We place greeting robots in restaurants and receptions, where tables stand close and guests touch everything.
We need an armless wheeled robot with an open hourglass body that greets guests, talks, shows media and carries video calls.

1. Volume: 2,000 a year.
2. Size: at most 450 mm wide, 450 mm long and 1,200 mm high. It turns round in a 700 mm aisle.
3. Mass: 8 kg, so that one person can lift it.
4. Screen: our 10.1 inch touch module, 228.6 x 143 x 4.5 mm, landscape, with its middle 800 to 1,000 mm above the floor and a camera above it. The head nods at least 10 degrees each way.
5. Travel: 0.7 m/s on hard indoor floors, ramps of 1:12 and door sills of 10 mm.
6. Safety: it senses people ahead, and stops before a floor edge, forwards and in reverse.
7. Touch: 10 N anywhere on the screen doesn't tip it. A guest who holds the body and forces the head with 40 N breaks nothing.
8. Emergency stop: for hand or foot. A blow of 100 N on it neither overturns nor breaks the robot.
9. A child may rest a foot on the middle of the base, with 60 N.
10. Running time: 8 hours on a charge, at a mean draw of 12 W.
11. Charging: 19 V, from a 5.5 x 2.5 mm barrel plug or our dock. The dock's sprung contacts stand 36 mm (minus) and 52 mm (plus) above the floor, within 35 mm of the robot's middle. It sends a 38 kHz infrared beacon.
12. A technician changes the battery without opening the body.
13. Standing guests see no cable and no screw head.

**Design reasoning**

## A tall, light body that people push

The screen must sit near 900 mm on a base shorter than 450 mm, so tipping decides the layout. I estimate 9.0 kg (88 N), with the centre of mass 268 mm up. A touch of 10 N at the screen's top edge, about 970 mm high, makes 9.7 N m. The wheels must therefore stand at least 9.7 / 88 = 110 mm from the centre of mass, and I aim for 140.

## Where the wheels stand

Two driven wheels, 262 mm apart, sit ahead of the centre of mass, and two passive wheels carry the tail 230 mm behind them. This puts 61% of the weight on the tyres without a spring.

Swivel castors at the tail are the obvious choice, but with a trail of 20 mm their contact moves 40 mm forward in reverse. To win that back, the base grows by 40 mm, and its rear corners swing about 340 mm instead of 306. That fills 680 mm of the 700 mm aisle. I use 50 mm omni wheels, which stay where they are.

They stand 158 mm out, wider than the tyres, so the tipping line lies 140 mm away to the side and to the rear. At the screen's top edge the robot tips backward at 88 x 0.14 / 0.97 = 12.7 N.

The tail wheels hang on a bent bar of S235, 25 x 8 mm. Three times the robot's weight on one wheel, 48 mm outside its screw, gives 264 x 48 / (21 x 8² / 6) = 57 MPa at the tapped hole.

Two ball castors under the nose ride 11 mm off the floor. They pass a 10 mm sill, and catch the robot when someone pushes it from behind.

## Drive torque comes from the sill

A 1:12 ramp needs about 10 N with rolling drag, or 0.25 N m a wheel. The sill asks for more: a 100 mm wheel that carries 27 N lifts over 10 mm on a lever of 30 mm, which is 0.81 N m. A 12 V planetary gear motor of 0.9 N m and 200 rpm covers this, and 0.7 m/s needs only 134 rpm. The gearbox bearings carry the wheel. An aluminium hub joins the 8 mm shaft to a moulded wheel with an overmoulded TPU tyre.

Neither pair of wheels climbs the sill from rest. On its edge the tyres would need a friction of 30 / 40 = 0.75, and I count on 0.6. The tail wheels need 34 x 1.33 = 45 N, and the tyres grip with about 32 N. So the robot takes sills with a run.

## Steel inside two thin struts

An open body leaves two struts, 32 mm wide at the waist. Plastic shells could carry the head alone, but each is half a box with a seam, and ABS creeps. A 14 x 1.2 mm square steel tube has a bending stiffness of 210,000 x 1,560 = 3.3 x 10⁸ N mm², 1.3 times that of a closed ABS box of the strut's size. So tubes carry the load and shells cover them. A 10 N touch on the screen's middle bends each tube with 3.7 N m at its foot, which is 17 MPa, and moves the screen about 2 mm.

Spring pins set each tube on the chassis and each yoke arm on its tube; screws clamp them. The arms, 2 mm S355, run up inside the rim to the tilt axis. The shells hang on the pivot pins there. Their strut screws float in the tubes, and their lower screws sit in slots, so heat doesn't strain the plastic.

The shells part front from rear. A left and right split would run a seam down the middle of the nose. At 2,000 a year I injection-mould them in ABS: thermoforming gives the skin, but not the bosses, lips and screw wells. Silicone caps close the ten wells whose screws join the shells.

## A head that gives way

The rim is 13 mm wide and can't house a 20 mm servo. The servo therefore rides behind the screen, and pushes the head off a lever fixed to the right pivot pin. The axis runs close to the head's balance: 1 kg lying 30 mm off would need only 0.3 N m.

A guest's hand would strip the gears, so the crank is a sprung servo saver that yields at 1 N m. Through the 18 mm crank and 22 mm lever this is 1.2 N m at the head. Ten newtons on the screen's lower edge make 0.73 N m, so a normal touch doesn't move it. The controller uses 15 degrees each way, and lugs stop the head at 18.

A 1.5 mm aluminium plate backs the display, carries computer and converters, and spreads their heat. Its folded ears hold acetal bushes on the steel pins.

## The base

The chassis, brackets and battery cradle are laser-cut and folded steel; nuts pressed into the chassis take most of the screws. A moulded ABS tub closes the belly and carries castors, drop sensors and charging strips.

Eight hours at 12 W take 96 Wh. Three cells of 2.6 Ah in parallel give 87 Wh at 11.1 V, which is too little; four give 115 Wh. The pack lies low behind the axle and leaves through a hatch.

A steel bridge with a foam pad on top stands under the deck's seam. The stop button sits 230 mm up behind the left strut, and leans so that its line of push meets the floor about 45 mm inside the wheels. On the rim, above the tipping line, a blow 10 degrees off vertical would push sideways with 17 N, and about 13.6 N tips the robot there.

## Seeing the edge in time

At 1.5 m/s² the robot stops from 0.7 m/s in 163 mm, or 185 with the delay. Two floor rangers look 231 mm ahead of the wheels. Near an edge it creeps at 0.2 m/s, and five drop sensors take over. In reverse it keeps to 0.1 m/s, because the rear sensor looks only 12 mm behind the tail wheels' axle. Two sonar transducers watch the front and an infrared sensor the rear.

## Leads through the struts

Power climbs the left strut and serial data the right, tied to tubes and yoke arms. At the tilt axis each passes an open slot behind the pin, so it can be laid in with its plug on, and a free bow takes up the nod. Rubber grommets line the chassis holes.

## Assembly and service

Chassis, drives, tail bar, battery, board and deck bridge come first, then tub, hatch and tail wheels. The tubes follow, and then the head, built aside. Leads are plugged and tied, the head is closed, and drives and head are tested with the body open, with test plugs in place of the stop button and the power switch. The front shell's nose screws go in from behind with a long driver. The rear shell closes the body.

## Check against the brief

- **1, volume:** the processes suit 2,000 a year; not costed.
- **2, size:** met, 399 x 382 x 1,051 mm; it turns in 612 mm.
- **3, mass:** missed. I estimate 9.0 kg, and the motor brakes asked for below come on top. To the buyer: may it stay above 8 kg? At 8 kg it would tip at 78 x 0.14 / 0.97 = 11.3 N.
- **4, screen:** met. Its middle is 904 mm up, with the camera above, and it nods 15 degrees each way. Two microphones, two 1 W speakers and Wi-Fi serve talk and video calls; loudness in a full room is to be tested.
- **5, travel:** speed and ramp met by calculation, on an even ramp; with no spring, a tyre may spin on a warped one. To the buyer: are all ramps even? If not, a sprung or pivoting tail bar has to be worked out. Sills to be tested, and only forwards, with a run of about 0.4 m/s.
- **6, sensing:** met by calculation for an edge straight ahead or straight behind; sensors to be tested on dark and shiny floors. A slanting edge ahead is seen at least 27 x 60 / 70 = 23 mm before the middle of a tyre, and the creeping robot stops in 19. Missed for a slanting edge in reverse: one tail wheel can pass it before the single tail sensor sees it, and the robot then stands on three wheels, with its centre of mass only 230 x 131 / (131 + 158) - 0.39 x 230 = 15 mm inside them. A touch of 88 x 0.015 / 0.97 = 1.4 N at the screen's top edge tips it over the floor's edge. Each tail wheel needs a floor ranger of its own, aimed behind and just outside it. People ahead are left to the sonar, 128 mm up: that it sees them beyond the 185 mm stopping distance isn't shown, and its range and angle have to be measured. Table tops are left to the camera, which looks 10 degrees up at rest; its view of them has to be worked out.
- **7, touch:** 10 N met, with tipping at 12.7 N. For 40 N on the head, I estimate that the display carrier yields from 45 N; to be tested.
- **8, stop:** at 230 mm it suits a foot, but lies below the 0.6 m that ISO 13850 advises for a hand. To the buyer: may a hand have to stoop, or must a second button go higher? A blow along the button's axis doesn't overturn it; a level one of 100 N slides it away. Even at a friction of 1 the tyres hold only 54 N, and 54 x 0.268 - 100 x 0.038 = 10.7 N m is less than the 88 x 0.14 = 12.3 that keep it upright. Strength to be tested: I estimate that the left yoke arm yields from 135 N, and the blow loads the left gearbox with about 60 N, all that I count on, so its maker must confirm that load.
- **9, foot:** the deck bridge sees 60 x 94 / 4 / 26.7 = 53 MPa, of the 140 that DC01 bears; shells to be tested. The deck is no step for an adult.
- **10, running time:** 115 / 12 = 9.6 h by calculation with a new pack, which must be changed once it fades below 96 / 115 = 83%; the draw is to be tested.
- **11, charging:** met in position and voltage; docking to be tested.
- **12, battery:** met, from below.
- **13, looks:** missed in part. Caps or shells hide the other screw heads, but the two tail screws sit in open wells low at the rear, and from behind a few millimetres of lead show in the gap beside each pivot. Caps must close these wells too, and a soft flap must cover each lead as the head nods.

Two weaknesses remain. A hard shove at head height overturns the robot, so staff should move it by its base, and a label there must say so. Wheels 25 mm further out and back are no cure: they raise the limit from 12.7 N only to 88 x 0.165 / 0.97 = 15 N, and take 449 of the 450 mm in width and about 680 mm of the aisle. Whether 12.7 N is enough among guests has to be tested. There is no mechanical brake: without power the motors are shorted, and it still creeps down a ramp. Each motor needs a brake that closes without power and holds 88 / 12 x 0.05 / 2 = 0.18 N m at the wheel; the motors nearly meet in the robot's middle, so its place has to be worked out, as well as its mass and current.

The model below has none of these changes yet, and each of them holds up its release.

design.py (build123d, millimetres) builds the pieces and their assembly, and ends with product, the parts list, where each made piece names the folder of its shop programs. Its other words: bodies: what moves as one, the first standing still; joins: how the copies of a body hold; joints: a tree, each at 0 in the pose drawn; stops: copies that meet at the end of a range; loops: pins that close a linkage; rolls: how it runs on the floor; cables: drawn only; order: each copy with the way it comes from, and how far; show: about six seconds of the product at work; along: threaded on before the wire is fixed; in_place: wound, tied or threaded where it sits; yearly: how many are made in a year; spec: the ratings, loads, sizes and flows of such a product; drives: what moves each axis; tools: tool points with their payload. Part 1 of 4:

FILE: design.py
import functools
import math

from build123d import *


# Frame: two shells that meet in a seam across the robot. The seam bows back above the waist.
WALL, SEAM_GAP = 3.4, 0.5
LEAN, BOW_Z, BOW_R = 10, 600, 800
SKIRT_Z, SKIRT_FALL = 96, 3
REAR_DEPTH = 1.05  # rear shell's depth against the front one's
TAIL_SHOULDER = [(0, 100, 213), (64, 100, 210), (164, 84, 202), (190, 98, 191)]  # its outer shoulder (x, z, depth) at the first stations, where the skirt's corners cover the tail wheels
# Deck and struts, one row a station: inner edge (x, z), inner and outer shoulder (x, z, depth), outer edge (x, z)
LOOP = [
    ((0, 157), (0, 148, 150), (0, 100, 185), (0, 10)),
    ((44, 157), (44, 148, 148), (64, 100, 183), (84, 10)),
    ((84, 162), (86, 153, 138), (126, 102, 163), (166, 22)),
    ((105, 185), (109, 177, 119), (166, 128, 127), (202, 78)),
    ((107, 222), (112, 218, 100), (167, 190, 96), (199, 158)),
    ((98, 266), (103, 264, 83), (152, 252, 77), (178, 238)),
    ((87, 314), (91, 314, 68), (128, 312, 62), (148, 308)),
    ((72, 378), (76, 378, 51), (104, 378, 47), (119, 378)),
    ((56, 444), (59, 444, 37), (85, 444, 35), (97, 444)),
    ((41, 510), (44, 510, 28), (69, 510, 27), (77, 510)),
    ((33, 570), (36, 570, 23), (60, 570, 22), (66, 570)),
    ((31, 626), (34, 626, 21), (57, 626, 20), (63, 626)),
    ((33, 676), (36, 676, 20), (59, 676, 19), (65, 676)),
    ((37, 716), (40, 716, 19), (67, 716, 18), (73, 716)),
    ((38, 750), (41, 750, 18), (84, 750, 17), (90, 750)),
    ((31, 778), (34, 778, 17), (99, 778, 16), (105, 778)),
    ((22, 806), (25, 806, 16), (111, 806, 15), (117, 806)),
    ((14, 834), (17, 834, 15), (114, 834, 14), (120, 834)),
]
# The apple-shaped opening of the rim (x, z), from the notch in the chin up to the crown
FACE = [(0, 790), (17, 786), (36, 771), (60, 763), (85, 770), (103, 794), (120, 828), (131, 866), (136, 904), (135, 940), (126, 968), (107, 989), (82, 1003), (56, 1011)]
RIM_W, RIM_WALL, RIM_FRONT, RIM_REAR = 13, 2.5, 21, 25
RIM_LINE_W, RIM_LINE_DEEP = 0.8, 0.6  # the groove that runs round the rim's front
CROWN_X, CROWN_Z, CROWN_RISE, CROWN_T, CROWN_FOOT, CROWN_REAR = 67, 1047, 8, 4.2, 1011, 13
LIP_H, LIP_AT, LIP_PLAY, LIP_END, LIP_TOP = 2.2, 1.6, 0.2, 0.7, 735
RIB_Z, RIB_T = (430, 560, 670), 1.4
STRUT_SCREW_Z, STRUT_BOSS_D, STRUT_HOLE_D = (490, 625), 7.5, 5.5  # the shells hang on the pivots, and these screws float in the stiffeners
CHEEK_SCREW, RIM_SCREWS = (52, 744), (45, 50)  # (x, z), and stations along the rim
NOSE_SCREW, TAIL_SCREW, SKIRT_SCREW_Z = (95, -143), (60, 178), 111  # (x, y)
NOSE_SLOT_W, TAIL_SLOT_W, SKIRT_FLOAT = 3.6, 4.8, 2.3  # their slots take up shrinkage and heat, so far up and down
TAIL_STANDOFF, TAIL_PLAY, TAIL_WELL_D, TAIL_BOSS_D = 5, 0.2, 9.8, 13.2  # each tail screw clamps its washer on a steel standoff, and the shell slides under it
BOSS_D, PILOT_D, WELL_D, WELL_BOSS_D, WELL_FLOOR, SCREW_HOLE_D = 6.2, 2.3, 6.2, 10, 2.5, 3.2  # for 2.9 screws in plastic
PILOT_DEPTHS = (23, 14, 15, 17, 17)  # in the front shell, from the lower strut screw up
CAP_Y = (30.5, 22.5, 32.5, 73, 83)  # in the rear shell, in the same order
CAP_D, CAP_H = 7.2, 4
INSERT_D, INSERT_L, INSERT_BOSS_D, NOSE_CORE_L = 4, 4, 8, 18  # for M3 heat-set inserts
SWITCH_AT, SWITCH_PAD_D, SWITCH_PANEL = (133, 110, 222), 33, 2
STOP_AT, STOP_LEAN = (-131, 122, 204), (15, 8)  # the stop button leans back and out, so that a blow of hand or foot meets the floor between the wheels
POD_W, POD_BACK, POD_FRONT, POD_L, POD_R, POD_DRAFT = 32, 17, 32, 55, 6, 4  # the pod that carries it: wide, behind and ahead of the button's axis, long, radius, draft
BUTTON_Z, BUTTON_HOLE_D = 876, 4.6
SONAR_X, SONAR_Z, SONAR_Y, SONAR_PORT_D, SONAR_D, SONAR_L = 31, 128, -157, 19, 16, 12
SLEEVE_D, SLEEVE_WALL, SLEEVE_L, SLEEVE_BEVEL = 19.5, 2, 19, 40
# Half of the grey strip (x, z): the outer edge and the inner edge, each from the top down to the middle
STRIP = ([(141, 208), (139.5, 178), (133, 154), (119, 134), (94, 122.5), (54, 116.5), (0, 115)], [(124, 208), (123, 184), (116.5, 163), (103, 149), (82, 143), (54, 141), (0, 140.5)])
STRIP_T, STRIP_PLAY = 1.5, 0.3

# Tub: half width, front and rear length at its top edge
TUB_X, TUB_FRONT, TUB_REAR = 188, 164, 190
TUB_FLOOR, TUB_TOP, TUB_WALL, TUB_DRAFT, TUB_R = 18, 99, 2.5, 1.5, 8
TUB_POSTS, POST_BORE = [(92, -113), (-92, -113), (126, 92), (-126, 92)], 9.6
TUB_RIB_Y, TUB_RIB_L, TUB_WHEEL_HOLE = (-20, 106), 200, (27, 86)
ARCH_X, ARCH_D, ARCH_TOP, ARCH_DRAFT = 160, 62, 55, 4  # round the tail wheels
DRAIN_Y, DRAIN_D = -32, 6  # drilled where the sprue stood
BALL_AT, BALL_LIFT, BALL_PLAY = (30, -146), 11, 0.6  # two ball castors under the nose clear a 10 mm sill; pushed from behind, the robot comes down on them and rolls away
HATCH, HATCH_T, HATCH_OPENING, HATCH_Y, HATCH_SCREW_X = (216, 108), 1.5, (190, 100), 46, 101  # under the battery, with room for fingers at its plug
DROP_SENSORS = [(88, -130, 0), (-88, -130, 180), (158, -70, 90), (-158, -70, 90), (0, 172, 0)]  # (x, y, turn): ahead of the wheels, outside them and at the tail
DROP_EYE, DROP_SCREW_X = (10, 6, 9), -12
RANGER_AT, RANGER_TURN, RANGER_DIP, RANGER_PORT_D = (66, -143, 70), 30, 21, 14  # each meets the floor 231 ahead of its wheel and 26 outside it
RANGER_W, RANGER_FOOT, RANGER_SCREWS = 22, 36, (16, 30)  # its bracket, measured back from the sensor's face
PANEL_Y, PANEL_DRAFT = 183, 1  # flat rear panel of the tub
CONTACT, CONTACT_UP, CONTACT_STUD_X = (90, 10, 1.5), (18, 34), 30  # charging strips
PORT_UP, SOCKET_X, BEACON_X, SOCKET_D, RANGE_D, BEACON_D = 54, 22, 46, 12, 12, 8  # on the rear panel

# Chassis and running gear. The driven axle lies ahead of the centre of mass and two tail wheels behind it, so on a level floor both wheels stay down over its joints without a spring.
SHEET = 2
CHASSIS_Z, CHASSIS_SIDE, CHASSIS_CHEEK_Y, CHASSIS_CHEEK_TOP = 88, 162, (-32, 104), 158  # the cheeks run back as low flanges to the tail bridge
GROMMETS, GROMMET_HOLE = [(0, -70), (0, -113), (118, 45), (-118, 45)], 30
CHASSIS_CORNER, CHASSIS_NOTCH, TAB_W = [(152, 112), (122, 153), (99, 168.5), (85, 170)], (150, 12), 16  # the notch for the rear panel's leads: its edge and its corners
M3_HOLE, M3_WIDE_HOLE, M4_HOLE, M4_CLINCH, M3_CLINCH = 3.4, 3.6, 4.5, 5.4, 4.2
WHEEL_D, WHEEL_W, TRACK, AXLE_Y = 100, 20, 262, -70
WHEEL_RIM_R, WHEEL_WEB, WHEEL_RIDGE, WHEEL_RIBS, WHEEL_RIB_L = 44, 3, 2, 8, 20
WHEEL_SLOT_X = 112
MOTOR_FACE_X, BRACKET_W, BRACKET_SCREWS = 112, 64, [(86, 26), (102, 26), (86, -26), (102, -26)]
HUB_START, HUB_BOSS_D, HUB_BOSS_L, HUB_FLANGE_D, HUB_FLANGE_T, HUB_PILOT_D, HUB_PCD = 3.5, 20, 8, 38, 6, 16, 28
TAIL_Y, TAIL_LEG_X = 160, 143  # omni wheels: unlike swivel castors, they stay at the corners when the robot reverses
TAIL_T, TAIL_BEND_R, TAIL_BRIDGE_Y, TAIL_FOOT, TAIL_KNEE_Z = 8, 10, (125, 150), (14, 10, 9), (56, 42)  # their bridge; its foot ahead of, behind and below the axle, and its knees in front and behind
TAIL_BRIDGE_SCREWS = [(110, 133), (-110, 133), (46, 142), (-46, 142)]
DECK_BRIDGE, DECK_BRIDGE_TOP, DECK_STUD_X = (96, 40), 150.5, 58  # under the deck's seam
# The tail wheels stand wider than the driven ones, and brace the robot against a push from the side. A push from behind lowers its nose onto the ball castors.
# The controller brakes at 1.5 m/s2, and stops from top speed in 185 mm, delay included; the tail wheels stay down up to 3.2 m/s2.
# It creeps at 200 mm/s wherever a floor ranger sees no floor, and at 100 mm/s in reverse; the drop sensors then stop it in 19 and 6 mm.
TOP_SPEED = 700
BATTERY, BATTERY_Y = (145, 57, 39), 62
PAD, PAD_R, PAD_T, PAD_SQUEEZED = (90, 40), 5, 3, 2
CRADLE_T, CRADLE_PLAY, CRADLE_LEG_W, CRADLE_LIP, CRADLE_SCREW_X = 1.5, 0.25, 28, (70, 14), 85
LINER_T, LINER_OVER, LINER_H = 1, 3, 38  # rubber between pack and cradle; it stands out beyond the steel's cut edges

# Stiffeners and yoke
TUBE, TUBE_WALL, TUBE_R, TUBE_BEND_R, TUBE_LEAN = 14, 1.2, 2, 60, 18
TUBE_Y, TUBE_TOP_X, TUBE_FOOT_Z, TUBE_KNEE_Z, TUBE_TOP_Z = 4, 49, 92, 175, 690
TUBE_BOLT_Z, YOKE_BOLT_Z, ACCESS_D = (112, 138), (652, 672), 8
TUBE_PIN_Z, YOKE_PIN_Z, PIN_D = (100, 150), (640, 684), 3  # spring pins set the lean of stiffener and yoke arm before the screws clamp them
TIE_Z = (330, 460, 595)  # the head's leads are tied to the stiffeners
YOKE = [(41, 633), (41, 694), (108, 792), (130, 836), (140, 889), (140, 915)]  # middle line (x, z)
YOKE_W = 19
YOKE_TIE_Z, LEAD_PLAY, TIE_HOLE_D, TIE_HOLE_IN = (722, 781, 824, 882), 0.2, 3, 5.5  # and to the arms' rear edges, through holes so far in

# Head. It has axes of its own: x along the tilt axis, v up the face, w out of the face.
TILT_Z, TILT_RANGE, TILT_STOP = 905, 15, 18
LUG_V, LUG, LUG_X, LUG_WAY = 32, (10, 4), (128, 138.5), (140, 30.6, 18)  # stop lugs, and their slots in the rim: out to, above the axis, high
HEAD_GAP, HEAD_WALL = 1.5, 2.4
FACE_W, PANEL_T, CARRIER_T = 19, 1.5, 2.4
BOSS_DRAFT, BOSS_ROOT_R = 1.5, 1  # of the carrier's bosses, which take the load of the stops
HEAD_BACK = [(-0.25, 0), (-12, 2.4), (-23, 4.6), (-31, 7), (-34, 16)]  # back cover (w, drawn in by)
STEP_X, STEP_V = 65, 137
SCREEN, SCREEN_V, DISPLAY = (217, 136), -4.5, (228.6, 143, 4.5)
DISPLAY_ROOM, BED, BED_BAND, BED_R, BED_T = 0.5, (200, 130), 12, 4, 0.5  # foam tape behind the display
CAMERA_FOOT, CAMERA_W, CAMERA_FACET, CAMERA_V, CAMERA_WINDOW = 82, 30, 10, 107, (56, 22)
CAMERA_BLEND, WINDOW_SUNK, WINDOW_BEVEL = 1.5, 1, 2.5
CAMERA_SCREW, CAMERA_BOARD_SCREW_X, CAMERA_BOARD_W, MIC_AT = (44, 92), 34, 19.6, (44, 120)
PLATE_T, PLATE_EAR_X, PLATE_EAR_W, PLATE_EAR_END, PLATE_SCREWS = 1.5, 110, 120, -13.5, [(90, 74), (-90, 74), (93, -83), (-93, -83)]
PLATE_EAR_FOOT = -68  # at its fold each ear runs on towards the lower screw
FLEX_SLOT, CAMERA_WAY, LENS_HOLE = (42, -38), (54, 20), 12
LUG_SCREW_X, LUG_CAP_SUNK = 118.5, 2.5  # a screw beside each stop lug shares its load with the cover; its cap lies below the cover's rounded edge
COVER_SCREWS, COVER_WELL_D = [(38, 110), (-38, 110), (62, -108), (-62, -108), (LUG_SCREW_X, LUG_V), (-LUG_SCREW_X, LUG_V)], 5.9
SPEAKER_AT, ANTENNA_AT, SLOT_W, SLOT_PITCH = (66, -52), (52, 66), 2.4, 4.8
SPEAKER_LOOP, ANTENNA_LOOP = (20, -98), (26, 88)  # inner corners of the loops in their leads, which are plugged with the cover held 100 mm off
VENT_V, VENT = (-76, 74), (11, 5.8, 18)  # rows of slots: count, pitch and length
COMPUTER, COMPUTER_AT, CHIP_AT = (100, 70, 1.6), (-25, -40), (0, 0)
# Tilt pivots and linkage
PIVOT_COLLAR_D, PIVOT_D, PIVOT_SEAT_D, PIVOT_THREAD_D, PIVOT_SPIGOT_D, PIVOT_END_X = 12, 10, 8, 6, 10, 92.7
PIVOT_SEAT_L, PIVOT_SEAT_FLAT, PIVOT_SPIGOT_FLAT = 1.5, 3.2, 4  # flats, from the axis: they clock the lever to the yoke arm
PIVOT_PITCH, PIVOT_RELIEF, PIVOT_RELIEF_D, LEAD_IN = 1, 1.6, 4.6, 0.4
BUSH_D, BUSH_FLANGE_D, BUSH_FLANGE_T, BUSH_L, BUSH_PRESS, PIVOT_PLAY, END_FLOAT = 13, 16, 1.5, 6.5, 0.08, 0.2, 0.2
LEAD_WAY, LEAD_NOTCH = (9, 18), (8, 11)  # the cables lie behind the pins: in a slot of the rim (high, deep), and in one of the cover (radius, depth of its centre)
PIN_TIE_X, PLATE_TIE_V = 125.5, -54  # they are tied to each pin and to the outside of the head plate's ear, and flex only in the bow between
LEVER_L, LEVER_EYE_D, CRANK_L, LINK_L, LINK_T, LINK_W, LINK_HOLE_D = 22, 17, 18, 52, 5, 9, 4.1
SAVER_D, SAVER_TOP, SAVER_ARM_T, SERVO_STUDS = 18, 25, 4, [(67, 13), (67, 71)]

# Boards. Plugs: name, place, turn and ways.
BOARD_T, BOARD_CORNER_R, BOARD_HOLE_D, BOARD_HOLE_INSET = 1.6, 3, 3.2, 4.5
BASE_BOARD, BASE_BOARD_Y, BASE_STANDOFF = (140, 104), 76, 8
BASE_PLUGS = {
    "battery": ((-63, 17), 90, "VH3"), "switch": ((-63, 2), 90, "VH2"), "head power": ((-63, -17), -90, "MF2"), "head data": ((64, -14), 90, "PH5"), "stop": ((64, 4), 90, "PH4"),
    "right motor": ((11, -47), 0, "XH6"), "left motor": ((-11, -47), 0, "XH6"), "sonar in": ((45, -47), 0, "PH2"), "sonar out": ((-45, -47), 0, "PH2"),
    "ranger 1": ((26, -47), 0, "PH3"), "ranger 2": ((-26, -47), 0, "PH3"), "drop 1": ((36, -47), 0, "PH3"), "drop 2": ((-36, -47), 0, "PH3"),
    "drop 3": ((64, -34), 90, "PH3"), "drop 4": ((-64, -34), 90, "PH3"), "drop 5": ((11, 47), 0, "PH3"),
    "beacon 1": ((46, 47), 0, "PH3"), "beacon 2": ((-46, 47), 0, "PH3"), "range": ((0, 47), 0, "PH3"), "socket": ((-22, 47), 0, "XH2"), "dock": ((26, 47), 0, "XH2"),
}
HEAD_BOARD, HEAD_BOARD_AT, HEAD_STANDOFF = (84, 50), (-26, 36), 5
HEAD_PLUGS = {  # no two are alike
    "power": ((37, 0), 90, "MF2"), "data": ((-37, -8), 90, "PH5"), "servo": ((-37, 7), 90, "XH3"),
    "button": ((-24, -20), 0, "PH2"), "serial": ((-8, -20), 0, "PH4"), "computer": ((16, -20), 0, "XH2"),
}
PLUG_KINDS = {"PH": (2, 6), "XH": (2.5, 7), "VH": (3.96, 10), "MF": (3, 10)}  # JST and Molex Micro-Fit headers: pitch and height; they carry 2, 3, 10 and 7 A
AWG16, AWG20, AWG22, AWG26, DATA_D, WAKE_D = 2.4, 1.8, 1.6, 1.2, 2.6, 1.2  # over the insulation: single wires of 1.3, 0.5, 0.33 and 0.13 mm2, a four-core and a two-core signal cable
COMPUTER_PLUGS = {
    "power": (17, 30), "serial": (-7, 30), "camera": (-31, 30), "right mic": (-20, 30), "left mic": (29, 30), "right speaker": (-34, -30), "left speaker": (34, -30),
    "right antenna": (-44, 20), "left antenna": (44, 20), "display": (-44, 2),
}

# Sizes that follow from these
TAN_LEAN, COS_LEAN = math.tan(math.radians(LEAN)), math.cos(math.radians(LEAN))
AXLE_Z, CHASSIS_TOP = WHEEL_D / 2, CHASSIS_Z + SHEET
TUBE_FOOT_X = CHASSIS_SIDE + TUBE / 2
TUBE_WAIST_Z = TUBE_KNEE_Z + (TUBE_FOOT_X - TUBE_TOP_X) / math.tan(math.radians(TUBE_LEAN))
TAIL_FLOOR = TAIL_STANDOFF - SHEET - TAIL_PLAY
WINDOW_W = CAMERA_W - WINDOW_SUNK - PANEL_T
BATTERY_Z = CHASSIS_Z - PAD_SQUEEZED - BATTERY[2]
CARRIER_W = FACE_W - PANEL_T
PLATE_FRONT = CARRIER_W - DISPLAY[2] - BED_T
PLATE_BACK = PLATE_FRONT - PLATE_T
BACK_W = HEAD_BACK[-1][0]
YOKE_X = YOKE[-1][0] - SHEET / 2
COLLAR_X = PLATE_EAR_X + BUSH_FLANGE_T + END_FLOAT
SHOULDER_X = COLLAR_X - BUSH_L - 2.5 * END_FLOAT
SERVO_X, SERVO_W = SHOULDER_X - SAVER_TOP, CRANK_L - LEVER_L
NOTCH_D = PIVOT_COLLAR_D + 1

UP, DOWN = (Align.CENTER, Align.CENTER, Align.MIN), (Align.CENTER, Align.CENTER, Align.MAX)
X, Y, Z = Vector(1, 0, 0), Vector(0, 1, 0), Vector(0, 0, 1)
SIDES = (1, -1)


def facing(at, way):
    return Plane(at, z_dir=way).location


def point(place, *at):
    return (place * Pos(*at)).position


def way(place, along=Z):
    return point(place, *along) - place.position


def taper(places, d, length, draft=1.0, mode=Mode.ADD):
    """A round boss or hole at each place, which widens along its length by the draft."""
    with Locations(*places):
        Cone(d / 2, d / 2 + length * math.tan(math.radians(draft)), length, align=UP, mode=mode)


def bore(places, d, length, align=UP):
    with Locations(*places):
        Cylinder(d / 2, length, align=align, mode=Mode.SUBTRACT)


def holes(places, d):
    """Round holes in the sketch at hand."""
    with Locations(*places):
        Circle(d / 2, mode=Mode.SUBTRACT)


def keyed_hole(place, d, flat):
    """A round hole in the sketch at hand, with a flat on its +y side."""
    holes([place], d)
    with Locations(place * Pos(Y=flat)):
        Rectangle(d, d / 2 - flat, align=(Align.CENTER, Align.MIN))


def oval(places, d, length, draft=0.6, mode=Mode.SUBTRACT):
    """As taper, but drawn out up and down by the skirt's float."""
    for place in places:
        with BuildSketch(Plane(place)) as slot:
            SlotCenterToCenter(2 * SKIRT_FLOAT, d, rotation=90)
        extrude(slot.sketch, amount=length, taper=-draft, mode=mode)


def corner_holes(size, at=(0, 0)):
    return [(at[0] + sx * (size[0] / 2 - BOARD_HOLE_INSET), at[1] + sy * (size[1] / 2 - BOARD_HOLE_INSET)) for sx in SIDES for sy in SIDES]


def fair(points, steps):
    """The smooth curve that a row of control points pulls, at even steps."""
    ends = [[2 * a - b for a, b in zip(p, q)] for p, q in (points[:2], points[:-3:-1])]
    points, out = [ends[0], *points, ends[1]], []
    for k in range((len(points) - 3) * steps + 1):
        i = min(k // steps, len(points) - 4)
        t = k / steps - i
        pull = ((1 - t) ** 3, 3 * t**3 - 6 * t * t + 4, -3 * t**3 + 3 * t * t + 3 * t + 1, t**3)
        out.append([sum(w * v for w, v in zip(pull, column)) / 6 for column in zip(*points[i:i + 4])])
    return out


def fold(at, out, up, width, thick):
    """A square bend with an inner radius of one thickness. It starts on the flat's inner face, runs out and turns up."""
    with BuildSketch(Plane(at, x_dir=out, z_dir=out.cross(up))) as ring:
        with Locations((0, thick)):
            Circle(2 * thick)
            Circle(thick, mode=Mode.SUBTRACT)
            Rectangle(2 * thick, 2 * thick, align=(Align.MIN, Align.MAX), mode=Mode.INTERSECT)
    extrude(ring.sketch, amount=width / 2, both=True)


def bent(plane, thick, *corners, radius=None):
    """The section of a strip that is bent at the corners of its middle line. The inner radius is one thickness unless it is given."""
    with BuildLine() as middle:
        FilletPolyline(*corners, radius=(radius or thick) + thick / 2)
    path = Wire(middle.edges())
    beside = lambda edge, t, side: edge @ t + (edge % t).cross(Z) * (side * thick / 2)
    with BuildSketch(plane) as section:
        with BuildLine():
            for edge in path.edges():
                for side in SIDES:
                    if edge.geom_type == GeomType.LINE:
                        Line(beside(edge, 0, side), beside(edge, 1, side))
                    else:
                        ThreePointArc(*(beside(edge, t, side) for t in (0, 0.5, 1)))
            for end in (0, 1):
                Line(beside(path, end, 1), beside(path, end, -1))
        make_face()
    return section.sketch


# ---------------------------------------------------------------- frame

def seam(z):
    """How far behind the middle the seam lies at a height."""
    run = min(max(z - BOW_Z, 0), BOW_R * math.sin(math.radians(LEAN)))
    return BOW_R - math.sqrt(BOW_R**2 - run**2) + max(z - BOW_Z - run, 0) * TAN_LEAN


def tube_x(z):
    return max(TUBE_TOP_X, TUBE_FOOT_X - max(z - TUBE_KNEE_Z, 0) * math.tan(math.radians(TUBE_LEAN)))


def between(a, b, across, deep=None):
    return [p + (q - p) * t for p, q, t in zip(a, b, (across, deep or across, across))]


def skin(sections):
    wires = []
    for points in sections:
        points = [Vector(x, y + seam(z), z) for x, y, z in points]
        wires.append(Wire([Edge.make_spline(points, parameters=list(range(len(points)))), Edge.make_line(points[-1], points[0])]))
    return Solid.make_loft(wires)


@functools.cache
def loop_points(side):
    net, stations = [], LOOP
    if side > 0:
        stations = [(a, b, c, d) for (a, b, _, d), c in zip(LOOP, TAIL_SHOULDER)] + LOOP[len(TAIL_SHOULDER):]
    for hand, rows in ((-1, stations[:0:-1]), (1, stations)):
        for row in rows:
            deeper = lambda p: 1 if side < 0 or p in TAIL_SHOULDER else REAR_DEPTH
            a, b, c, d = ([hand * p[0], side * sum(p[2:]) * deeper(p), p[1]] for p in row)
            crowned = [[x, y + side * 0.04 * math.dist(b, c), z] for x, y, z in (between(b, c, 1 / 3), between(b, c, 2 / 3))]
            past = 5 / abs(b[1])
            net.append([*between(a, b, -0.7 * past, -past), *between(a, b, 0.25, 0.35), *between(a, b, 0.6, 0.76), *b, *crowned[0], *crowned[1], *c,
                        *between(d, c, 0.45, 0.75), *between(d, c, 0.06, 0.35), *between(d, c, -0.17 * past, -past)])
    return [fair([row[k:k + 3] for k in range(0, len(row), 3)], 2) for row in fair(net, 2)]


@functools.cache
def loop(side, inset=0.0):
    """Both struts and the deck between them as one body: side -1 in front of the seam, 1 behind it. With an inset, what lies that far under the skin."""
    grid, sections = loop_points(side), []
    for i, row in enumerate(grid):
        before, after, points = grid[max(i - 1, 0)], grid[min(i + 1, len(grid) - 1)], []
        for j, p in enumerate(row):
            along, over = Vector(after[j]) - Vector(before[j]), Vector(row[min(j + 1, len(row) - 1)]) - Vector(row[max(j - 1, 0)])
            x, y, z = Vector(p) - along.cross(over).normalized() * (inset * side)
            points.append((x, y - side * inset * (j in (0, len(row) - 1)), z if 0 < i < len(grid) - 1 else p[2]))
        sections.append(points)
    return skin(sections)


def face_line(offset):
    """Stations of the rim's opening from the crown's left side round to its right, moved outward: x, z and the outward direction."""
    line, out = fair([(-x, z) for x, z in FACE[:0:-1]] + FACE, 8), []
    for k in range(0, len(line), 4):
        (x0, z0), (x1, z1) = line[max(k - 1, 0)], line[min(k + 1, len(line) - 1)]
        run = math.hypot(x1 - x0, z1 - z0)
        nx, nz = (z1 - z0) / run, (x0 - x1) / run
        out.append((line[k][0] + offset * nx, line[k][1] + offset * nz, nx, nz))
    return out


@functools.cache
def rim(side, inset=0.0):
    """The rim's half round the face. Behind the chin it falls away, to let the head swing."""
    deep, sections = (RIM_FRONT if side < 0 else RIM_REAR) - inset, []
    for x, z, nx, nz in face_line(0):
        fall = 1.0 + 2.5 * max(-nz, 0) * (side > 0)
        a, d, r = inset, RIM_W - inset, 4 - inset
        polygon = [(a - 0.15 * fall, -3 - inset), (a + 0.3 * fall, 0.3 * deep), (a + fall * (1 - 2.5 * r / deep), deep - 2.5 * r), (a + fall * (1 - r / deep), deep - r), (a + fall + 0.2, deep),
                   (d - 1.2, deep), (d - 1 + r / deep, deep - r), (d - 1 + 2.5 * r / deep, deep - 2.5 * r), (d - 0.3, 0.3 * deep), (d + 0.15, -3 - inset)]
        sections.append([(x + nx * u, side * y, z + nz * u) for u, y in fair(polygon, 2)])
    return skin(sections)


def rim_line():
    """The groove in the rim's front."""
    section = [(hand * (RIM_LINE_W / 2 + flare), out - RIM_FRONT) for hand, flare, out in ((1, 0.2, -1), (1, -0.1, RIM_LINE_DEEP), (-1, -0.1, RIM_LINE_DEEP), (-1, 0.2, -1))]
    return Solid.make_loft([Wire.make_polygon([(x + nx * u, seam(z + nz * u) + y, z + nz * u) for u, y in section]) for x, z, nx, nz in face_line(RIM_W / 2)])


def beyond_seam(side, start, low=0.0, top=1200, deep=300):
    """What lies on one side of the seam, from start on, between the skirt's edge (raised by low) and a top."""
    bow = BOW_Z + BOW_R * math.sin(math.radians(LEAN))
    at = lambda z: Vector(-400, seam(z) + side * start, z)
    corners = [at(top), Vector(-400, side * deep, top), Vector(-400, side * deep, SKIRT_Z + low - deep * math.tan(math.radians(SKIRT_FALL))), at(SKIRT_Z + low), at(BOW_Z)]
    edges = [Edge.make_line(p, q) for p, q in zip(corners, corners[1:])] + [Edge.make_three_point_arc(at(BOW_Z), at(BOW_Z + 50), at(min(bow, top)))]
    return Solid.extrude(Face(Wire(edges + [Edge.make_line(at(bow), at(top))] * (top > bow))), (800, 0, 0))


@functools.cache
def face_prism():
    points = [Vector(x, -100, z) for x, z, _, _ in face_line(RIM_W / 2 + 0.5)]
    return Solid.extrude(Face(Wire([Edge.make_spline(points), Edge.make_line(points[-1], points[0])])), (0, 300, 0))


def crown(side, levels, foot):
    """The step of the rim over the camera, through levels of (depth, growth)."""
    wires = []
    for deep, grow in levels:
        x, top = CROWN_X + grow, CROWN_Z + grow
        p = [Vector(u, seam(z) + side * deep, z) for u, z in ((-x, foot), (-x, top - CROWN_RISE), (0, top), (x, top - CROWN_RISE), (x, foot))]
        wires.append(Wire([Edge.make_line(p[0], p[1]), Edge.make_three_point_arc(*p[1:4]), Edge.make_line(p[3], p[4]), Edge.make_line(p[4], p[0])]))
    return Solid.make_loft(wires, ruled=True)


def strip_prism(grow):
    """The grey strip's outline, drawn along y through the front shell."""
    with BuildSketch(Plane.XZ.offset(40)) as outline:
        with BuildLine():
            halves = ([Vector(p) + (Vector(p) - Vector(q)).normalized() * grow for p, q in zip(a, b)] for a, b in (STRIP, STRIP[::-1]))
            outer, inner = (Spline(*half, *((-p.X, p.Y) for p in half[-2::-1])) for half in halves)
            TangentArc(outer @ 0, inner @ 0, tangent=-(outer % 0))
            TangentArc(outer @ 1, inner @ 1, tangent=outer % 1)
        make_face()
    return Solid.extrude(outline.sketch.face(), (0, -170, 0))


def frame_screws():
    """Where screws join the shells, right and left in turn: x, z, and y at the end of the front and of the rear boss. The first four pass through the stiffeners."""
    struts = [(tube_x(z), z, TUBE_Y - TUBE / 2, TUBE_Y + TUBE / 2) for z in STRUT_SCREW_Z]
    others = [(x, z, seam(z), seam(z)) for x, z, *_ in (CHEEK_SCREW, *(face_line(RIM_W / 2)[k] for k in RIM_SCREWS))]
    return [(hand * x, *rest) for x, *rest in struts + others for hand in SIDES]


def button_place():
    """The wake button stands on the right yoke arm and points out through the rim."""
    (x0, z0), (x1, z1) = YOKE[3:5]
    out = Vector(z1 - z0, 0, x0 - x1).normalized()
    return Plane(Vector(x0 + (x1 - x0) * (BUTTON_Z - z0) / (z1 - z0), seam(BUTTON_Z), BUTTON_Z) + out * (SHEET / 2), x_dir=Y, z_dir=out).location


def lug_way(side, grow=0.0):
    """The slots in the rim's inner wall that the head's lugs run in. Their ends stop the tilt."""
    out, up, high = LUG_WAY
    end = HEAD * Rot(-side * TILT_STOP, 0, 0) * Pos(Z=SEAM_GAP / 2 + LUG[1] * (side < 0) - side * grow)
    with BuildPart() as slots:
        with BuildSketch(Plane((0, seam(TILT_Z + up) - side * 3, TILT_Z + up), x_dir=X, z_dir=Y * side)):
            Rectangle(2 * out, high + 2 * grow)
        extrude(amount=30, taper=4)  # the mould's halves shut on each other here
        split(bisect_by=Plane(end), keep=Keep.TOP if side > 0 else Keep.BOTTOM)
    return slots.part


def lead_way(grow=0.0):
    """The slots in the rear rim's inner wall, open at the seam, that the head's cables are laid in."""
    high, deep = LEAD_WAY
    with BuildPart() as slots:
        with BuildSketch(Plane(point(HEAD, 0, 0, -deep - grow), x_dir=X, z_dir=-Y)):
            RectangleRounded(2 * (YOKE_X + SHEET), high + 2 * grow, 1)
        extrude(amount=deep + 3, taper=-4)
    return slots.part


def sonar_places(y=SONAR_Y):
    return [Plane((hand * SONAR_X, y, SONAR_Z), x_dir=X, z_dir=-Y).location for hand in SIDES]


def switch_place(down=0.0, way=Y):
    return Plane(Vector(SWITCH_AT) - Y * down, x_dir=-X, z_dir=way).location


STOP = Pos(STOP_AT) * Rot(-STOP_LEAN[0], -STOP_LEAN[1], 0)


def stop_pod(wall):
    """The pod behind the left strut or, with a wall, the room in it."""
    back = Plane(STOP * Pos(0, POD_BACK - wall) * Rot(90, 0, 0))
    with BuildPart() as pod:
        with BuildSketch(back):
            Rectangle(POD_W - 2 * wall, 2 * (POD_L - wall))
        extrude(amount=POD_BACK + POD_FRONT, taper=-POD_DRAFT)
        split(bisect_by=Plane(STOP).offset(-wall), keep=Keep.BOTTOM)
        buried = pod.faces().sort_by(Axis.Y)[0].edges() + pod.faces().sort_by(Axis.Z)[0].edges()
        fillet([e for e in pod.edges() if e not in buried], POD_R - wall)
    return pod.part


def wells(rise=WELL_FLOOR):
    """The floors of the rear shell's screw wells."""
    return [facing((x, y + rise, z), Y) for x, z, _, y in frame_screws()]


def tail_wells(rise=TAIL_FLOOR):
    return [Plane((hand * TAIL_SCREW[0], TAIL_SCREW[1] + rise, SKIRT_SCREW_Z), x_dir=-X, z_dir=Y).location for hand in SIDES]


def frame_half(side):
    """Skin, bosses and ribs of the front (-1) or rear (1) shell."""
    deep, screws = (RIM_FRONT if side < 0 else RIM_REAR) + 1, frame_screws()
    boss_d, hood = (BOSS_D, deep) if side < 0 else (WELL_BOSS_D, CROWN_REAR)
    with BuildPart() as room:
        add(loop(side, WALL).cut(face_prism()))
        for x, z, *ends in screws[:6]:
            on_tube = z < TUBE_TOP_Z
            taper([facing((x, ends[side > 0] - side * 8 * (not on_tube), z), Y * side)], max(boss_d, STRUT_BOSS_D * on_tube), 40, 0.6, Mode.SUBTRACT)
        for z in RIB_Z:  # ribs that bear on the stiffeners
            with BuildSketch(Plane((0, TUBE_Y + side * TUBE / 2, z), x_dir=X, z_dir=Y * side)):
                Rectangle(300, RIB_T)
            extrude(amount=50, taper=-0.6, mode=Mode.SUBTRACT)
        if side < 0:
            taper(sonar_places(SONAR_Y + SONAR_L + 2), SONAR_PORT_D + 4, 40, 0.6, Mode.SUBTRACT)
            taper([place * FLIP for place in NOSE], INSERT_BOSS_D, 40, 0.6, Mode.SUBTRACT)
        else:
            oval(tail_wells(0), TAIL_BOSS_D, 40)
    with BuildPart() as channel:
        add(rim(side, RIM_WALL).cut(crown(side, [(-9, CROWN_T - 1), (deep + 3, CROWN_T)], CROWN_FOOT - 30)))
        for k in RIM_SCREWS:  # cross walls for the screws
            x, z, nx, nz = face_line(RIM_W / 2)[k]
            with BuildSketch(*(Plane((hand * x, seam(z) - side * 10, z), x_dir=(hand * nx, 0, nz), z_dir=Y * side) for hand in SIDES)):
                Rectangle(2 * RIM_W, boss_d - 1.2)
            extrude(amount=45, taper=-0.6, mode=Mode.SUBTRACT)
    with BuildPart() as shell:
        add(loop(side).cut(face_prism()))
        add(rim(side))
        if side < 0:
            add(rim_line(), mode=Mode.SUBTRACT)
        add(crown(side, [(-4, CROWN_T + 0.1), (hood - 1, CROWN_T - 0.4), (hood, CROWN_T - 1.4)], CROWN_FOOT))
        add(crown(side, [(-8, -0.15), (deep + 3, 0.45)], CROWN_FOOT - 30), mode=Mode.SUBTRACT)
        add(beyond_seam(side, SEAM_GAP / 2), mode=Mode.INTERSECT)
        if side < 0:  # the lip, and the rebate that takes it
            add(loop(1, LIP_AT) & beyond_seam(-1, -LIP_H, 2, LIP_TOP, 30) & beyond_seam(1, -1, 1, LIP_TOP + 1, 30))
        else:
            add(loop(1, LIP_AT - LIP_PLAY) & beyond_seam(-1, -LIP_H - LIP_END, -2, LIP_TOP + 1, 30), mode=Mode.SUBTRACT)
            taper([switch_place(way=-Y)], SWITCH_PAD_D, 24, 2)
            add(stop_pod(0))
        add(room.part, mode=Mode.SUBTRACT)
        add(channel.part, mode=Mode.SUBTRACT)
        with Locations(*(facing((x, y, z), (0, side, -side * TAN_LEAN)) for x, z, y, _ in screws[4:])):  # pads that keep the seam's width
            Cylinder(SCREW_HOLE_D / 2 + (0.8 if side < 0 else 1.8), SEAM_GAP, align=UP)
        bore([facing((hand * (YOKE_X - 10), seam(TILT_Z), TILT_Z), X * hand) for hand in SIDES], PIVOT_COLLAR_D + 0.4, 10.5)
        bore([button_place()], BUTTON_HOLE_D, 15)
        add(lug_way(side), mode=Mode.SUBTRACT)
    return shell.part


def make_front_frame():
    with BuildPart() as frame:
        add(frame_half(-1))
        for k, (x, z, y, _) in enumerate(frame_screws()):
            bore([facing((x, y + 1, z), -Y)], PILOT_D, PILOT_DEPTHS[k // 2] + 1)
        bore(NOSE, INSERT_D, NOSE_CORE_L, DOWN)
        taper(sonar_places(SONAR_Y + SONAR_L), SONAR_PORT_D, 40, 0.6, Mode.SUBTRACT)
        bore(sonar_places(SONAR_Y + SONAR_L + 3), SONAR_D - 2, 4)
        add(strip_prism(STRIP_PLAY).cut(loop(-1, STRIP_T + 0.1)), mode=Mode.SUBTRACT)
    return frame.part


def rear_moulding():
    with BuildPart() as frame:
        add(frame_half(1))
        taper(wells(), WELL_D, 35, 0.6, Mode.SUBTRACT)
        bore(wells(-1), SCREW_HOLE_D, WELL_FLOOR + 2)
        oval(tail_wells(), TAIL_WELL_D, 35)
        oval(tail_wells(-1), TAIL_SLOT_W, TAIL_FLOOR + 2, 0)
        add(stop_pod(WALL), mode=Mode.SUBTRACT)
        taper([switch_place(SWITCH_PANEL, -Y)], SWITCH_PAD_D - 5, 26, 1, Mode.SUBTRACT)
        bore([switch_place(SWITCH_PANEL + 1)], ROCKER_HOLE, SWITCH_PANEL + 2)
        add(lead_way(), mode=Mode.SUBTRACT)
    return frame.part


def make_rear_frame():
    with BuildPart() as frame:
        add(rear_moulding())
        bore([STOP * Pos(Z=1)], STOP_HOLE, WALL + 2, DOWN)  # the next stock drill over the 16.2 of IEC 60947-5-1
    return frame.part


def strip_moulding():
    with BuildPart() as strip:
        add(strip_prism(0))
        add(loop(-1), mode=Mode.INTERSECT)
        add(loop(-1, STRIP_T), mode=Mode.SUBTRACT)
    return strip.part


def make_trim_strip():
    with BuildPart() as strip:
        add(strip_moulding())
        bore(sonar_places(SONAR_Y + SONAR_L), SONAR_PORT_D, 40)
    return strip.part


def make_screw_cap():
    with BuildPart() as cap:
        Cone(CAP_D / 2 - 0.25, CAP_D / 2, CAP_H, align=DOWN)
        fillet(cap.edges().group_by(Axis.Z)[-1], 0.4)
        taper([facing((0, 0, -1.5), -Z)], CAP_D - 3.4, CAP_H, 3, Mode.SUBTRACT)
    return cap.part


def make_sonar_sleeve():
    """Lines the port; its mouth is cut to the slope of the shell."""
    with BuildPart() as sleeve:
        Cylinder(SLEEVE_D / 2, 2 * SLEEVE_L, align=UP)
        Hole(SLEEVE_D / 2 - SLEEVE_WALL)
        split(bisect_by=Plane((0, 0, SLEEVE_L), z_dir=(0, math.tan(math.radians(SLEEVE_BEVEL)), 1)), keep=Keep.BOTTOM)
    return sleeve.part


# ---------------------------------------------------------------- base

REAR_PANEL = Plane((0, PANEL_Y, TUB_FLOOR), x_dir=-X, z_dir=(0, 1, -math.tan(math.radians(PANEL_DRAFT)))).location
CONTACT_STUDS = [(hand * CONTACT_STUD_X, up) for up in CONTACT_UP for hand in SIDES]
PANEL_HOLES = [(x, up, 3.2) for x, up in CONTACT_STUDS] + [(x, PORT_UP, d + 0.2) for x, d in ((SOCKET_X, SOCKET_D), (0, RANGE_D), (BEACON_X, BEACON_D), (-BEACON_X, BEACON_D))]
HATCH_SCREWS = [(hand * HATCH_SCREW_X, HATCH_Y) for hand in SIDES]
RANGER_FEET = [Pos(hand * RANGER_AT[0], RANGER_AT[1], CHASSIS_Z) * Rot(0, 0, hand * RANGER_TURN) for hand in SIDES]
RANGER_FACE = Pos(Z=RANGER_AT[2] - CHASSIS_Z) * Rot(90 + RANGER_DIP, 0, 0)
RANGERS = [foot * RANGER_FACE for foot in RANGER_FEET]


def drop_places():
    return [Pos(x, y, TUB_FLOOR) * Rot(0, 0, turn) for x, y, turn in DROP_SENSORS]


def tail_arches(grow=0.0):
    """The room for each tail wheel, through the tub's floor and the foot of its wall."""
    with BuildPart() as arches:
        taper([facing((hand * ARCH_X, TAIL_Y, ARCH_TOP + grow), -Z) for hand in SIDES], ARCH_D + 2 * grow, ARCH_TOP, ARCH_DRAFT)
    return arches.part


def ball_seats(rise=0.0):
    return [Pos(hand * BALL_AT[0], BALL_AT[1], BALL_LIFT + BALL_H + rise) for hand in SIDES]


def tub_body(inset, top):
    """The tub's outside or, with an inset, the room in it."""
    draft, r = math.tan(math.radians(TUB_DRAFT)), TUB_R - inset
    sections = []
    for z in (TUB_FLOOR + inset, top):
        less = inset + (TUB_TOP - z) * draft
        x, front, rear = TUB_X - less, less - TUB_FRONT, TUB_REAR - less
        nose = [Edge.make_bezier((hand * x, 0, z), (hand * x, front, z), (0, front, z), weights=[1, 1.1, 1]) for hand in SIDES]
        tail = [Edge.make_bezier((hand * x, 0, z), *[(hand * x, rear, z)] * 2, (0, rear, z)) for hand in SIDES]  # fuller corners take the tail bridge
        sections.append(Wire(nose + tail))
    with BuildPart() as body:
        add(Solid.make_loft(sections, ruled=True))
        fillet(body.edges().group_by(Axis.Z)[0], r)
        split(bisect_by=Plane(REAR_PANEL).offset(-inset), keep=Keep.BOTTOM)
    return body.part


def tub_moulding():
    inside, seat = TUB_FLOOR + TUB_WALL, TUB_FLOOR + DROP_EYE[2]
    with BuildPart() as room:
        add(tub_body(TUB_WALL, TUB_TOP + 1))
        taper([place * FLIP for place in ball_seats(TUB_WALL)], BALL_CUP + BALL_PLAY + 2 * TUB_WALL, BALL_H, TUB_DRAFT, Mode.SUBTRACT)  # sockets for the ball castors
    with BuildPart() as tub:
        add(tub_body(0, TUB_TOP))
        add(room.part, mode=Mode.SUBTRACT)
        taper([place * FLIP for place in ball_seats()], BALL_CUP + BALL_PLAY, BALL_H, TUB_DRAFT, Mode.SUBTRACT)
        bore(ball_seats(), BALL_STEM + BALL_PLAY, TUB_WALL)
        taper([facing((x, y, CHASSIS_Z), -Z) for x, y in TUB_POSTS], POST_BORE + 2 * TUB_WALL, CHASSIS_Z - inside, TUB_DRAFT)
        with BuildSketch(Plane.XY.offset(inside)):
            with Locations(*((0, y) for y in TUB_RIB_Y)):
                Rectangle(TUB_RIB_L, 1.5)
        extrude(amount=8, taper=1)
        taper([place * facing((DROP_SCREW_X, 0, seat - TUB_FLOOR), -Z) for place in drop_places()], 4.8, seat - inside)
        bore([place * Pos(DROP_SCREW_X, 0, TUB_WALL) for place in drop_places()], 1.8, 10)
        taper([facing((x, y, TUB_FLOOR + INSERT_L + 4), -Z) for x, y in HATCH_SCREWS], INSERT_BOSS_D, INSERT_L + 4 - TUB_WALL)
        bore([Pos(x, y, TUB_FLOOR) for x, y in HATCH_SCREWS], INSERT_D, INSERT_L + 2)
        taper([facing((x, y, CHASSIS_Z - TUB_WALL), -Z) for x, y in TUB_POSTS], POST_BORE, CHASSIS_Z, TUB_DRAFT, Mode.SUBTRACT)
        bore([Pos(x, y, CHASSIS_Z) for x, y in TUB_POSTS], M4_HOLE, 5, DOWN)
        with BuildSketch(Plane.XY.offset(TUB_FLOOR)):  # openings for wheels, battery and drop sensors
            with Locations(*((hand * TRACK / 2, AXLE_Y) for hand in SIDES)):
                RectangleRounded(*TUB_WHEEL_HOLE, 8)
            with Locations((0, HATCH_Y)):
                RectangleRounded(*HATCH_OPENING, 5)
            with Locations(*(Location((x, y), turn) for x, y, turn in DROP_SENSORS)):
                Rectangle(DROP_EYE[0] + 0.4, DROP_EYE[1] + 0.4)
        extrude(amount=TUB_WALL + 1, mode=Mode.SUBTRACT)
        add(tail_arches(), mode=Mode.SUBTRACT)
    return tub.part


def make_tub():
    with BuildPart() as tub:
        add(tub_moulding())
        for x, up, d in PANEL_HOLES:
            bore([REAR_PANEL * Pos(x, up, 1)], d, TUB_WALL + 2, DOWN)
        bore(RANGERS, RANGER_PORT_D, 30)
        bore([Pos(0, DRAIN_Y, TUB_FLOOR)], DRAIN_D, TUB_WALL)
    return tub.part


def make_battery_hatch():
    """Closes the tub's floor under the battery."""
    with BuildPart() as hatch:
        with BuildSketch():
            RectangleRounded(*HATCH, 10)
            holes([(x, 0) for x, _ in HATCH_SCREWS], M3_HOLE)
        extrude(amount=HATCH_T)
    return hatch.part


def make_charging_strip():
    with BuildPart() as strip:
        with BuildSketch():
            RectangleRounded(CONTACT[0], CONTACT[1], 3)
            holes([(hand * CONTACT_STUD_X, 0) for hand in SIDES], 3)
        extrude(amount=CONTACT[2])
    return strip.part


def bracket_screws():
    return [(hand * x, AXLE_Y + y) for hand in SIDES for x, y in BRACKET_SCREWS]


DECK_STUDS = [(hand * DECK_STUD_X, 0) for hand in SIDES]
RANGER_HOLES = [foot * Pos(Y=back) for foot in RANGER_FEET for back in RANGER_SCREWS]
CRADLE_SCREWS = [(hand * CRADLE_SCREW_X, BATTERY_Y) for hand in SIDES]
CHASSIS_NUTS = bracket_screws() + CRADLE_SCREWS + TUB_POSTS

def make_chassis():
    """A plate with two cheeks for the stiffeners and four tabs for the shells. The wheels stand up beside its nose."""
    side, rise, (front, back) = CHASSIS_SIDE - 2 * SHEET, CHASSIS_TOP + SHEET, CHASSIS_CHEEK_Y
    nose, tail, notch = NOSE_SCREW[1] + 2 * SHEET, TAIL_SCREW[1] - 2 * SHEET, TAIL_SCREW[0] - TAB_W / 2
    with BuildPart() as chassis:
        with BuildSketch(Plane.XY.offset(CHASSIS_Z)) as plate:
            half = [(NOSE_SCREW[0] - TAB_W / 2, nose + 4), (NOSE_SCREW[0] - TAB_W / 2, nose), (NOSE_SCREW[0] + TAB_W / 2, nose), (NOSE_SCREW[0] + TAB_W / 2, nose + 4), (WHEEL_SLOT_X, nose + 12),
                    (WHEEL_SLOT_X, front), (side, front), (side, back), (side - 6, back), *CHASSIS_CORNER,
                    (TAIL_SCREW[0] + TAB_W / 2, tail - 4), (TAIL_SCREW[0] + TAB_W / 2, tail), (notch, tail), (notch, sum(CHASSIS_NOTCH)), (notch - CHASSIS_NOTCH[1], CHASSIS_NOTCH[0])]
            Polygon(*half, *((-x, y) for x, y in half[::-1]), align=None)
            fillet([v for v in plate.vertices() if abs(v.X) < side - 1 and nose + 1 < v.Y < tail - 1], 2)
            holes(GROMMETS, GROMMET_HOLE)
            holes(CHASSIS_NUTS, M4_CLINCH)
            holes(TAIL_BRIDGE_SCREWS, M4_HOLE)
            holes([(place.position.X, place.position.Y) for place in RANGER_HOLES], SCREW_HOLE_D)
            holes(DECK_STUDS, 4)
            holes(corner_holes(BASE_BOARD, (0, BASE_BOARD_Y)), M3_CLINCH)
        extrude(amount=SHEET)
        for hand in SIDES:
            fold((hand * side, (front + back) / 2, CHASSIS_TOP), X * hand, Z, back - front, SHEET)
            with BuildSketch(Plane.YZ.offset(hand * (CHASSIS_SIDE - SHEET / 2))) as cheek:
                Polygon((front, rise), (back, rise), (back, rise + 6), (TUBE_Y + 3 * TUBE, rise + 18), (TUBE_Y + TUBE, CHASSIS_CHEEK_TOP), (TUBE_Y - TUBE, CHASSIS_CHEEK_TOP), (front, rise + 14), align=None)
                fillet([v for v in cheek.vertices() if v.Y > rise + 1], 4)
                holes([(TUBE_Y, z) for z in TUBE_BOLT_Z], M4_CLINCH)
                holes([(TUBE_Y, z) for z in TUBE_PIN_Z], PIN_D)
            extrude(amount=SHEET / 2, both=True)
            for (x, y), way in ((NOSE_SCREW, -1), (TAIL_SCREW, 1)):
                fold((hand * x, y - way * 2 * SHEET, CHASSIS_TOP), Y * way, Z, TAB_W, SHEET)
                with BuildSketch(Plane.XZ.offset(way * SHEET / 2 - y)):
                    with Locations((hand * x, SKIRT_SCREW_Z)):
                        Circle(TAB_W / 2)
                        Rectangle(TAB_W, SKIRT_SCREW_Z - rise, align=(Align.CENTER, Align.MAX))
                        if way < 0:
                            SlotCenterToCenter(2 * SKIRT_FLOAT, NOSE_SLOT_W, rotation=90, mode=Mode.SUBTRACT)
                        else:
                            Circle(M3_CLINCH / 2, mode=Mode.SUBTRACT)
                extrude(amount=SHEET / 2, both=True)
    return chassis.part


def make_deck_bridge():
    """Stands on the chassis and backs both halves of the deck at their seam. Origin between its feet."""
    x, top, foot = (DECK_BRIDGE[0] - SHEET) / 2, DECK_BRIDGE_TOP - CHASSIS_TOP - SHEET / 2, DECK_STUD_X + 8
    with BuildPart() as bridge:
        extrude(bent(Plane.XZ, SHEET, (-foot, SHEET / 2), (-x, SHEET / 2), (-x, top), (x, top), (x, SHEET / 2), (foot, SHEET / 2)), amount=DECK_BRIDGE[1] / 2, both=True)
        fillet([e for e in bridge.edges().filter_by(Axis.Z) if abs(e.center().X) > foot - 1], 4)
        bore([Pos(*at) for at in DECK_STUDS], M4_HOLE, SHEET)
    return bridge.part


def make_tail_bridge():
    """Stiffens the chassis' tail and carries both tail wheels, whose axles are screwed into its legs."""
    (front, back), (ahead, behind, below), axle = TAIL_BRIDGE_Y, TAIL_FOOT, OMNI_D / 2
    x, top, bend = TAIL_LEG_X - TAIL_T / 2, CHASSIS_Z - TAIL_T / 2, CHASSIS_Z - TAIL_T - TAIL_BEND_R
    with BuildPart() as bridge:
        extrude(bent(Plane.XZ, TAIL_T, (-x, 0), (-x, top), (x, top), (x, 0), radius=TAIL_BEND_R), amount=200, both=True)
        with BuildSketch(Plane.YZ) as leg:
            Polygon((front, CHASSIS_TOP), (front, TAIL_KNEE_Z[0]), (TAIL_Y - ahead, axle - below), (TAIL_Y + behind, axle - below), (TAIL_Y + behind, TAIL_KNEE_Z[1]),
                    (back, bend - TAIL_T), (back, CHASSIS_TOP), align=None)
            fillet([v for v in leg.vertices() if v.Y < bend], 6)
        extrude(amount=200, both=True, mode=Mode.INTERSECT)
        bore([Pos(x, y, CHASSIS_Z) for x, y in TAIL_BRIDGE_SCREWS], 4, TAIL_T, DOWN)  # tapped M4
        bore(TAIL_AXLES, TAIL_AXLE_THREAD, TAIL_T, DOWN)  # tapped M6 after bending
    return bridge.part


def make_ranger_bracket():
    """Hangs under the chassis and aims a floor ranger. Origin on its top, above the middle of the sensor's face."""
    middle, down = point(RANGER_FACE, 0, 0, -SHEET / 2), way(RANGER_FACE, -Y)
    knee, tip = middle + down * ((middle.Z + SHEET / 2) / -down.Z), middle + down * (RANGER_W / 2)
    with BuildPart() as bracket:
        extrude(bent(Plane.YZ, SHEET, (RANGER_FOOT, knee.Z), (knee.Y, knee.Z), (tip.Y, tip.Z)), amount=RANGER_W / 2, both=True)
        fillet([e for e in bracket.edges().filter_by(GeomType.LINE) if abs(e.length - SHEET) < 0.01], 4)
        bore([RANGER_FACE], RANGE_D + 0.2, SHEET, DOWN)
        bore([Pos(Y=back) for back in RANGER_SCREWS], M3_CLINCH, SHEET, DOWN)
    return bracket.part


def make_motor_bracket():
    """Origin in the middle of the gearbox's face, x along the axle."""
    top = CHASSIS_Z - AXLE_Z
    with BuildPart() as bracket:
        with BuildSketch(Plane.YZ) as web:
            Polygon((BRACKET_W / 2, top - 2 * SHEET), (-BRACKET_W / 2, top - 2 * SHEET), (-BRACKET_W / 2, 6), (-16, -21), (16, -21), (BRACKET_W / 2, 6), align=None)
            fillet([v for v in web.vertices() if v.Y < 10], 8)
            Circle(MOTOR_BOSS / 2 + 0.1, mode=Mode.SUBTRACT)
            with PolarLocations(MOTOR_PCD / 2, 4, 45):
                Circle(1.6, mode=Mode.SUBTRACT)
        extrude(amount=SHEET)
        fold((0, 0, top - 2 * SHEET), Z, -X, BRACKET_W, SHEET)
        with BuildSketch(Plane.XY.offset(top - SHEET)) as flange:
            with Locations((-SHEET, 0)):
                Rectangle(31, BRACKET_W, align=(Align.MAX, Align.CENTER))
            fillet(flange.vertices().group_by(Axis.X)[0], 4)
            holes([(x - MOTOR_FACE_X, y) for x, y in BRACKET_SCREWS], M4_HOLE)
        extrude(amount=SHEET)
    return bracket.part


def make_wheel_hub():
    with BuildPart() as hub:
        Cylinder(HUB_BOSS_D / 2, HUB_BOSS_L, align=UP)
        with Locations((0, 0, HUB_BOSS_L)):
            Cylinder(HUB_FLANGE_D / 2, HUB_FLANGE_T, align=UP)
            Cylinder(HUB_PILOT_D / 2, HUB_FLANGE_T + WHEEL_WEB, align=UP)
        Hole(MOTOR_SHAFT / 2)  # H7 for the gear motor's 8 mm shaft
        chamfer(hub.edges().group_by(Axis.Z)[0] + hub.edges().group_by(Axis.Z)[-1], LEAD_IN)
        with PolarLocations(HUB_PCD / 2, 4, 45):
            Hole(2)  # tapped M4
        bore([facing((0, 0, HUB_BOSS_L / 2), X)], 4, HUB_BOSS_D)  # tapped M4 for the set screw
    return hub.part


def wheel_rim(hand):
    """Half of the rim's outside, from the ridge that keys the tyre to the side of the wheel."""
    return [(WHEEL_RIM_R + WHEEL_RIDGE, hand * WHEEL_WEB / 2), (WHEEL_RIM_R, hand * WHEEL_WEB / 2), (WHEEL_RIM_R - 0.2, hand * WHEEL_W / 2)]


def make_wheel():
    with BuildPart() as wheel:
        with BuildSketch(Plane.XZ) as section:
            half = lambda hand: [*wheel_rim(hand), (WHEEL_RIM_R - 2.7, hand * WHEEL_W / 2), (WHEEL_RIM_R - 2.9, hand * WHEEL_WEB / 2), (HUB_PILOT_D / 2 + 0.1, hand * WHEEL_WEB / 2)]
            Polygon(*half(1), *half(-1)[::-1], align=None)
            fillet(section.vertices().group_by(Axis.X)[1], 1)
        revolve(axis=Axis.Z)
        for hand in SIDES:
            with BuildSketch(Plane.XY.offset(hand * WHEEL_WEB / 2)):
                with PolarLocations(WHEEL_RIM_R - 1.5, WHEEL_RIBS):
                    Rectangle(WHEEL_RIB_L, 2, align=(Align.MAX, Align.CENTER))
            extrude(amount=hand * 8, taper=1)
        with PolarLocations(HUB_PCD / 2, 4, 45):
            Hole(M4_HOLE / 2)
    return wheel.part


def make_tyre():
    with BuildPart() as tyre:
        with BuildSketch(Plane.XZ) as section:
            with BuildLine():
                Polyline((WHEEL_D / 2 - 1.5, WHEEL_W / 2), *wheel_rim(1)[::-1], *wheel_rim(-1), (WHEEL_D / 2 - 1.5, -WHEEL_W / 2))
                ThreePointArc((WHEEL_D / 2 - 1.5, WHEEL_W / 2), (WHEEL_D / 2, 0), (WHEEL_D / 2 - 1.5, -WHEEL_W / 2))
            make_face()
            fillet(section.vertices().group_by(Axis.X)[-1], 2)
        revolve(axis=Axis.Z)
    return tyre.part


def make_battery_cradle():
    """Origin under the middle of the battery."""
    t, out = CRADLE_T, LINER_T + CRADLE_T / 2
    x, y, top = BATTERY[0] / 2 + CRADLE_PLAY + out, BATTERY[1] / 2 + CRADLE_PLAY + out, CHASSIS_Z - BATTERY_Z - t / 2
    foot = CRADLE_SCREW_X + 7
    with BuildPart() as cradle:
        extrude(bent(Plane.XZ, t, (-foot, top), (-x, top), (-x, -out), (x, -out), (x, top), (foot, top)), amount=CRADLE_LEG_W / 2, both=True)
        fillet([e for e in cradle.edges().filter_by(Axis.Z) if abs(e.center().X) > foot - 1], 4)
        lips = bent(Plane.YZ, t, (-y, CRADLE_LIP[1]), (-y, -out), (y, -out), (y, CRADLE_LIP[1]))
        extrude(lips, amount=CRADLE_LIP[0] / 2, both=True)
        fillet([e for e in cradle.edges().filter_by(Axis.Y) if abs(e.center().Z - CRADLE_LIP[1]) < 0.1], 4)
        fillet([e for e in cradle.edges().filter_by(Axis.Z) if abs(abs(e.center().X) - CRADLE_LIP[0] / 2) < 0.1 and abs(e.center().Y) < CRADLE_LEG_W / 2 + 1], 6)
        bore([Pos(sx, 0) for sx, _ in CRADLE_SCREWS], M4_HOLE, 2 * top)
    return cradle.part


def make_battery_liner():
    """A cross of self-adhesive rubber, as it lies in the cradle. Origin under the middle of the battery."""
    t, lip = LINER_T, CRADLE_LIP[1] + LINER_OVER
    x, y = ((size + t) / 2 + CRADLE_PLAY for size in BATTERY[:2])
    with BuildPart() as liner:
        extrude(bent(Plane.XZ, t, (-x, LINER_H), (-x, -t / 2), (x, -t / 2), (x, LINER_H)), amount=CRADLE_LEG_W / 2 + LINER_OVER, both=True)
        extrude(bent(Plane.YZ, t, (-y, lip), (-y, -t / 2), (y, -t / 2), (y, lip)), amount=CRADLE_LIP[0] / 2 + LINER_OVER, both=True)
    return liner.part


def make_battery_pad():
    with BuildPart() as pad:
        with BuildSketch():
            RectangleRounded(*PAD, PAD_R)
        extrude(amount=PAD_T)
    return pad.part


def bare_board(size):
    with BuildPart() as board:
        with BuildSketch():
            RectangleRounded(*size, BOARD_CORNER_R)
            holes(corner_holes(size), BOARD_HOLE_D)
        extrude(amount=BOARD_T)
    return board.part


def make_base_board():
    return bare_board(BASE_BOARD)


def make_head_board():
    return bare_board(HEAD_BOARD)
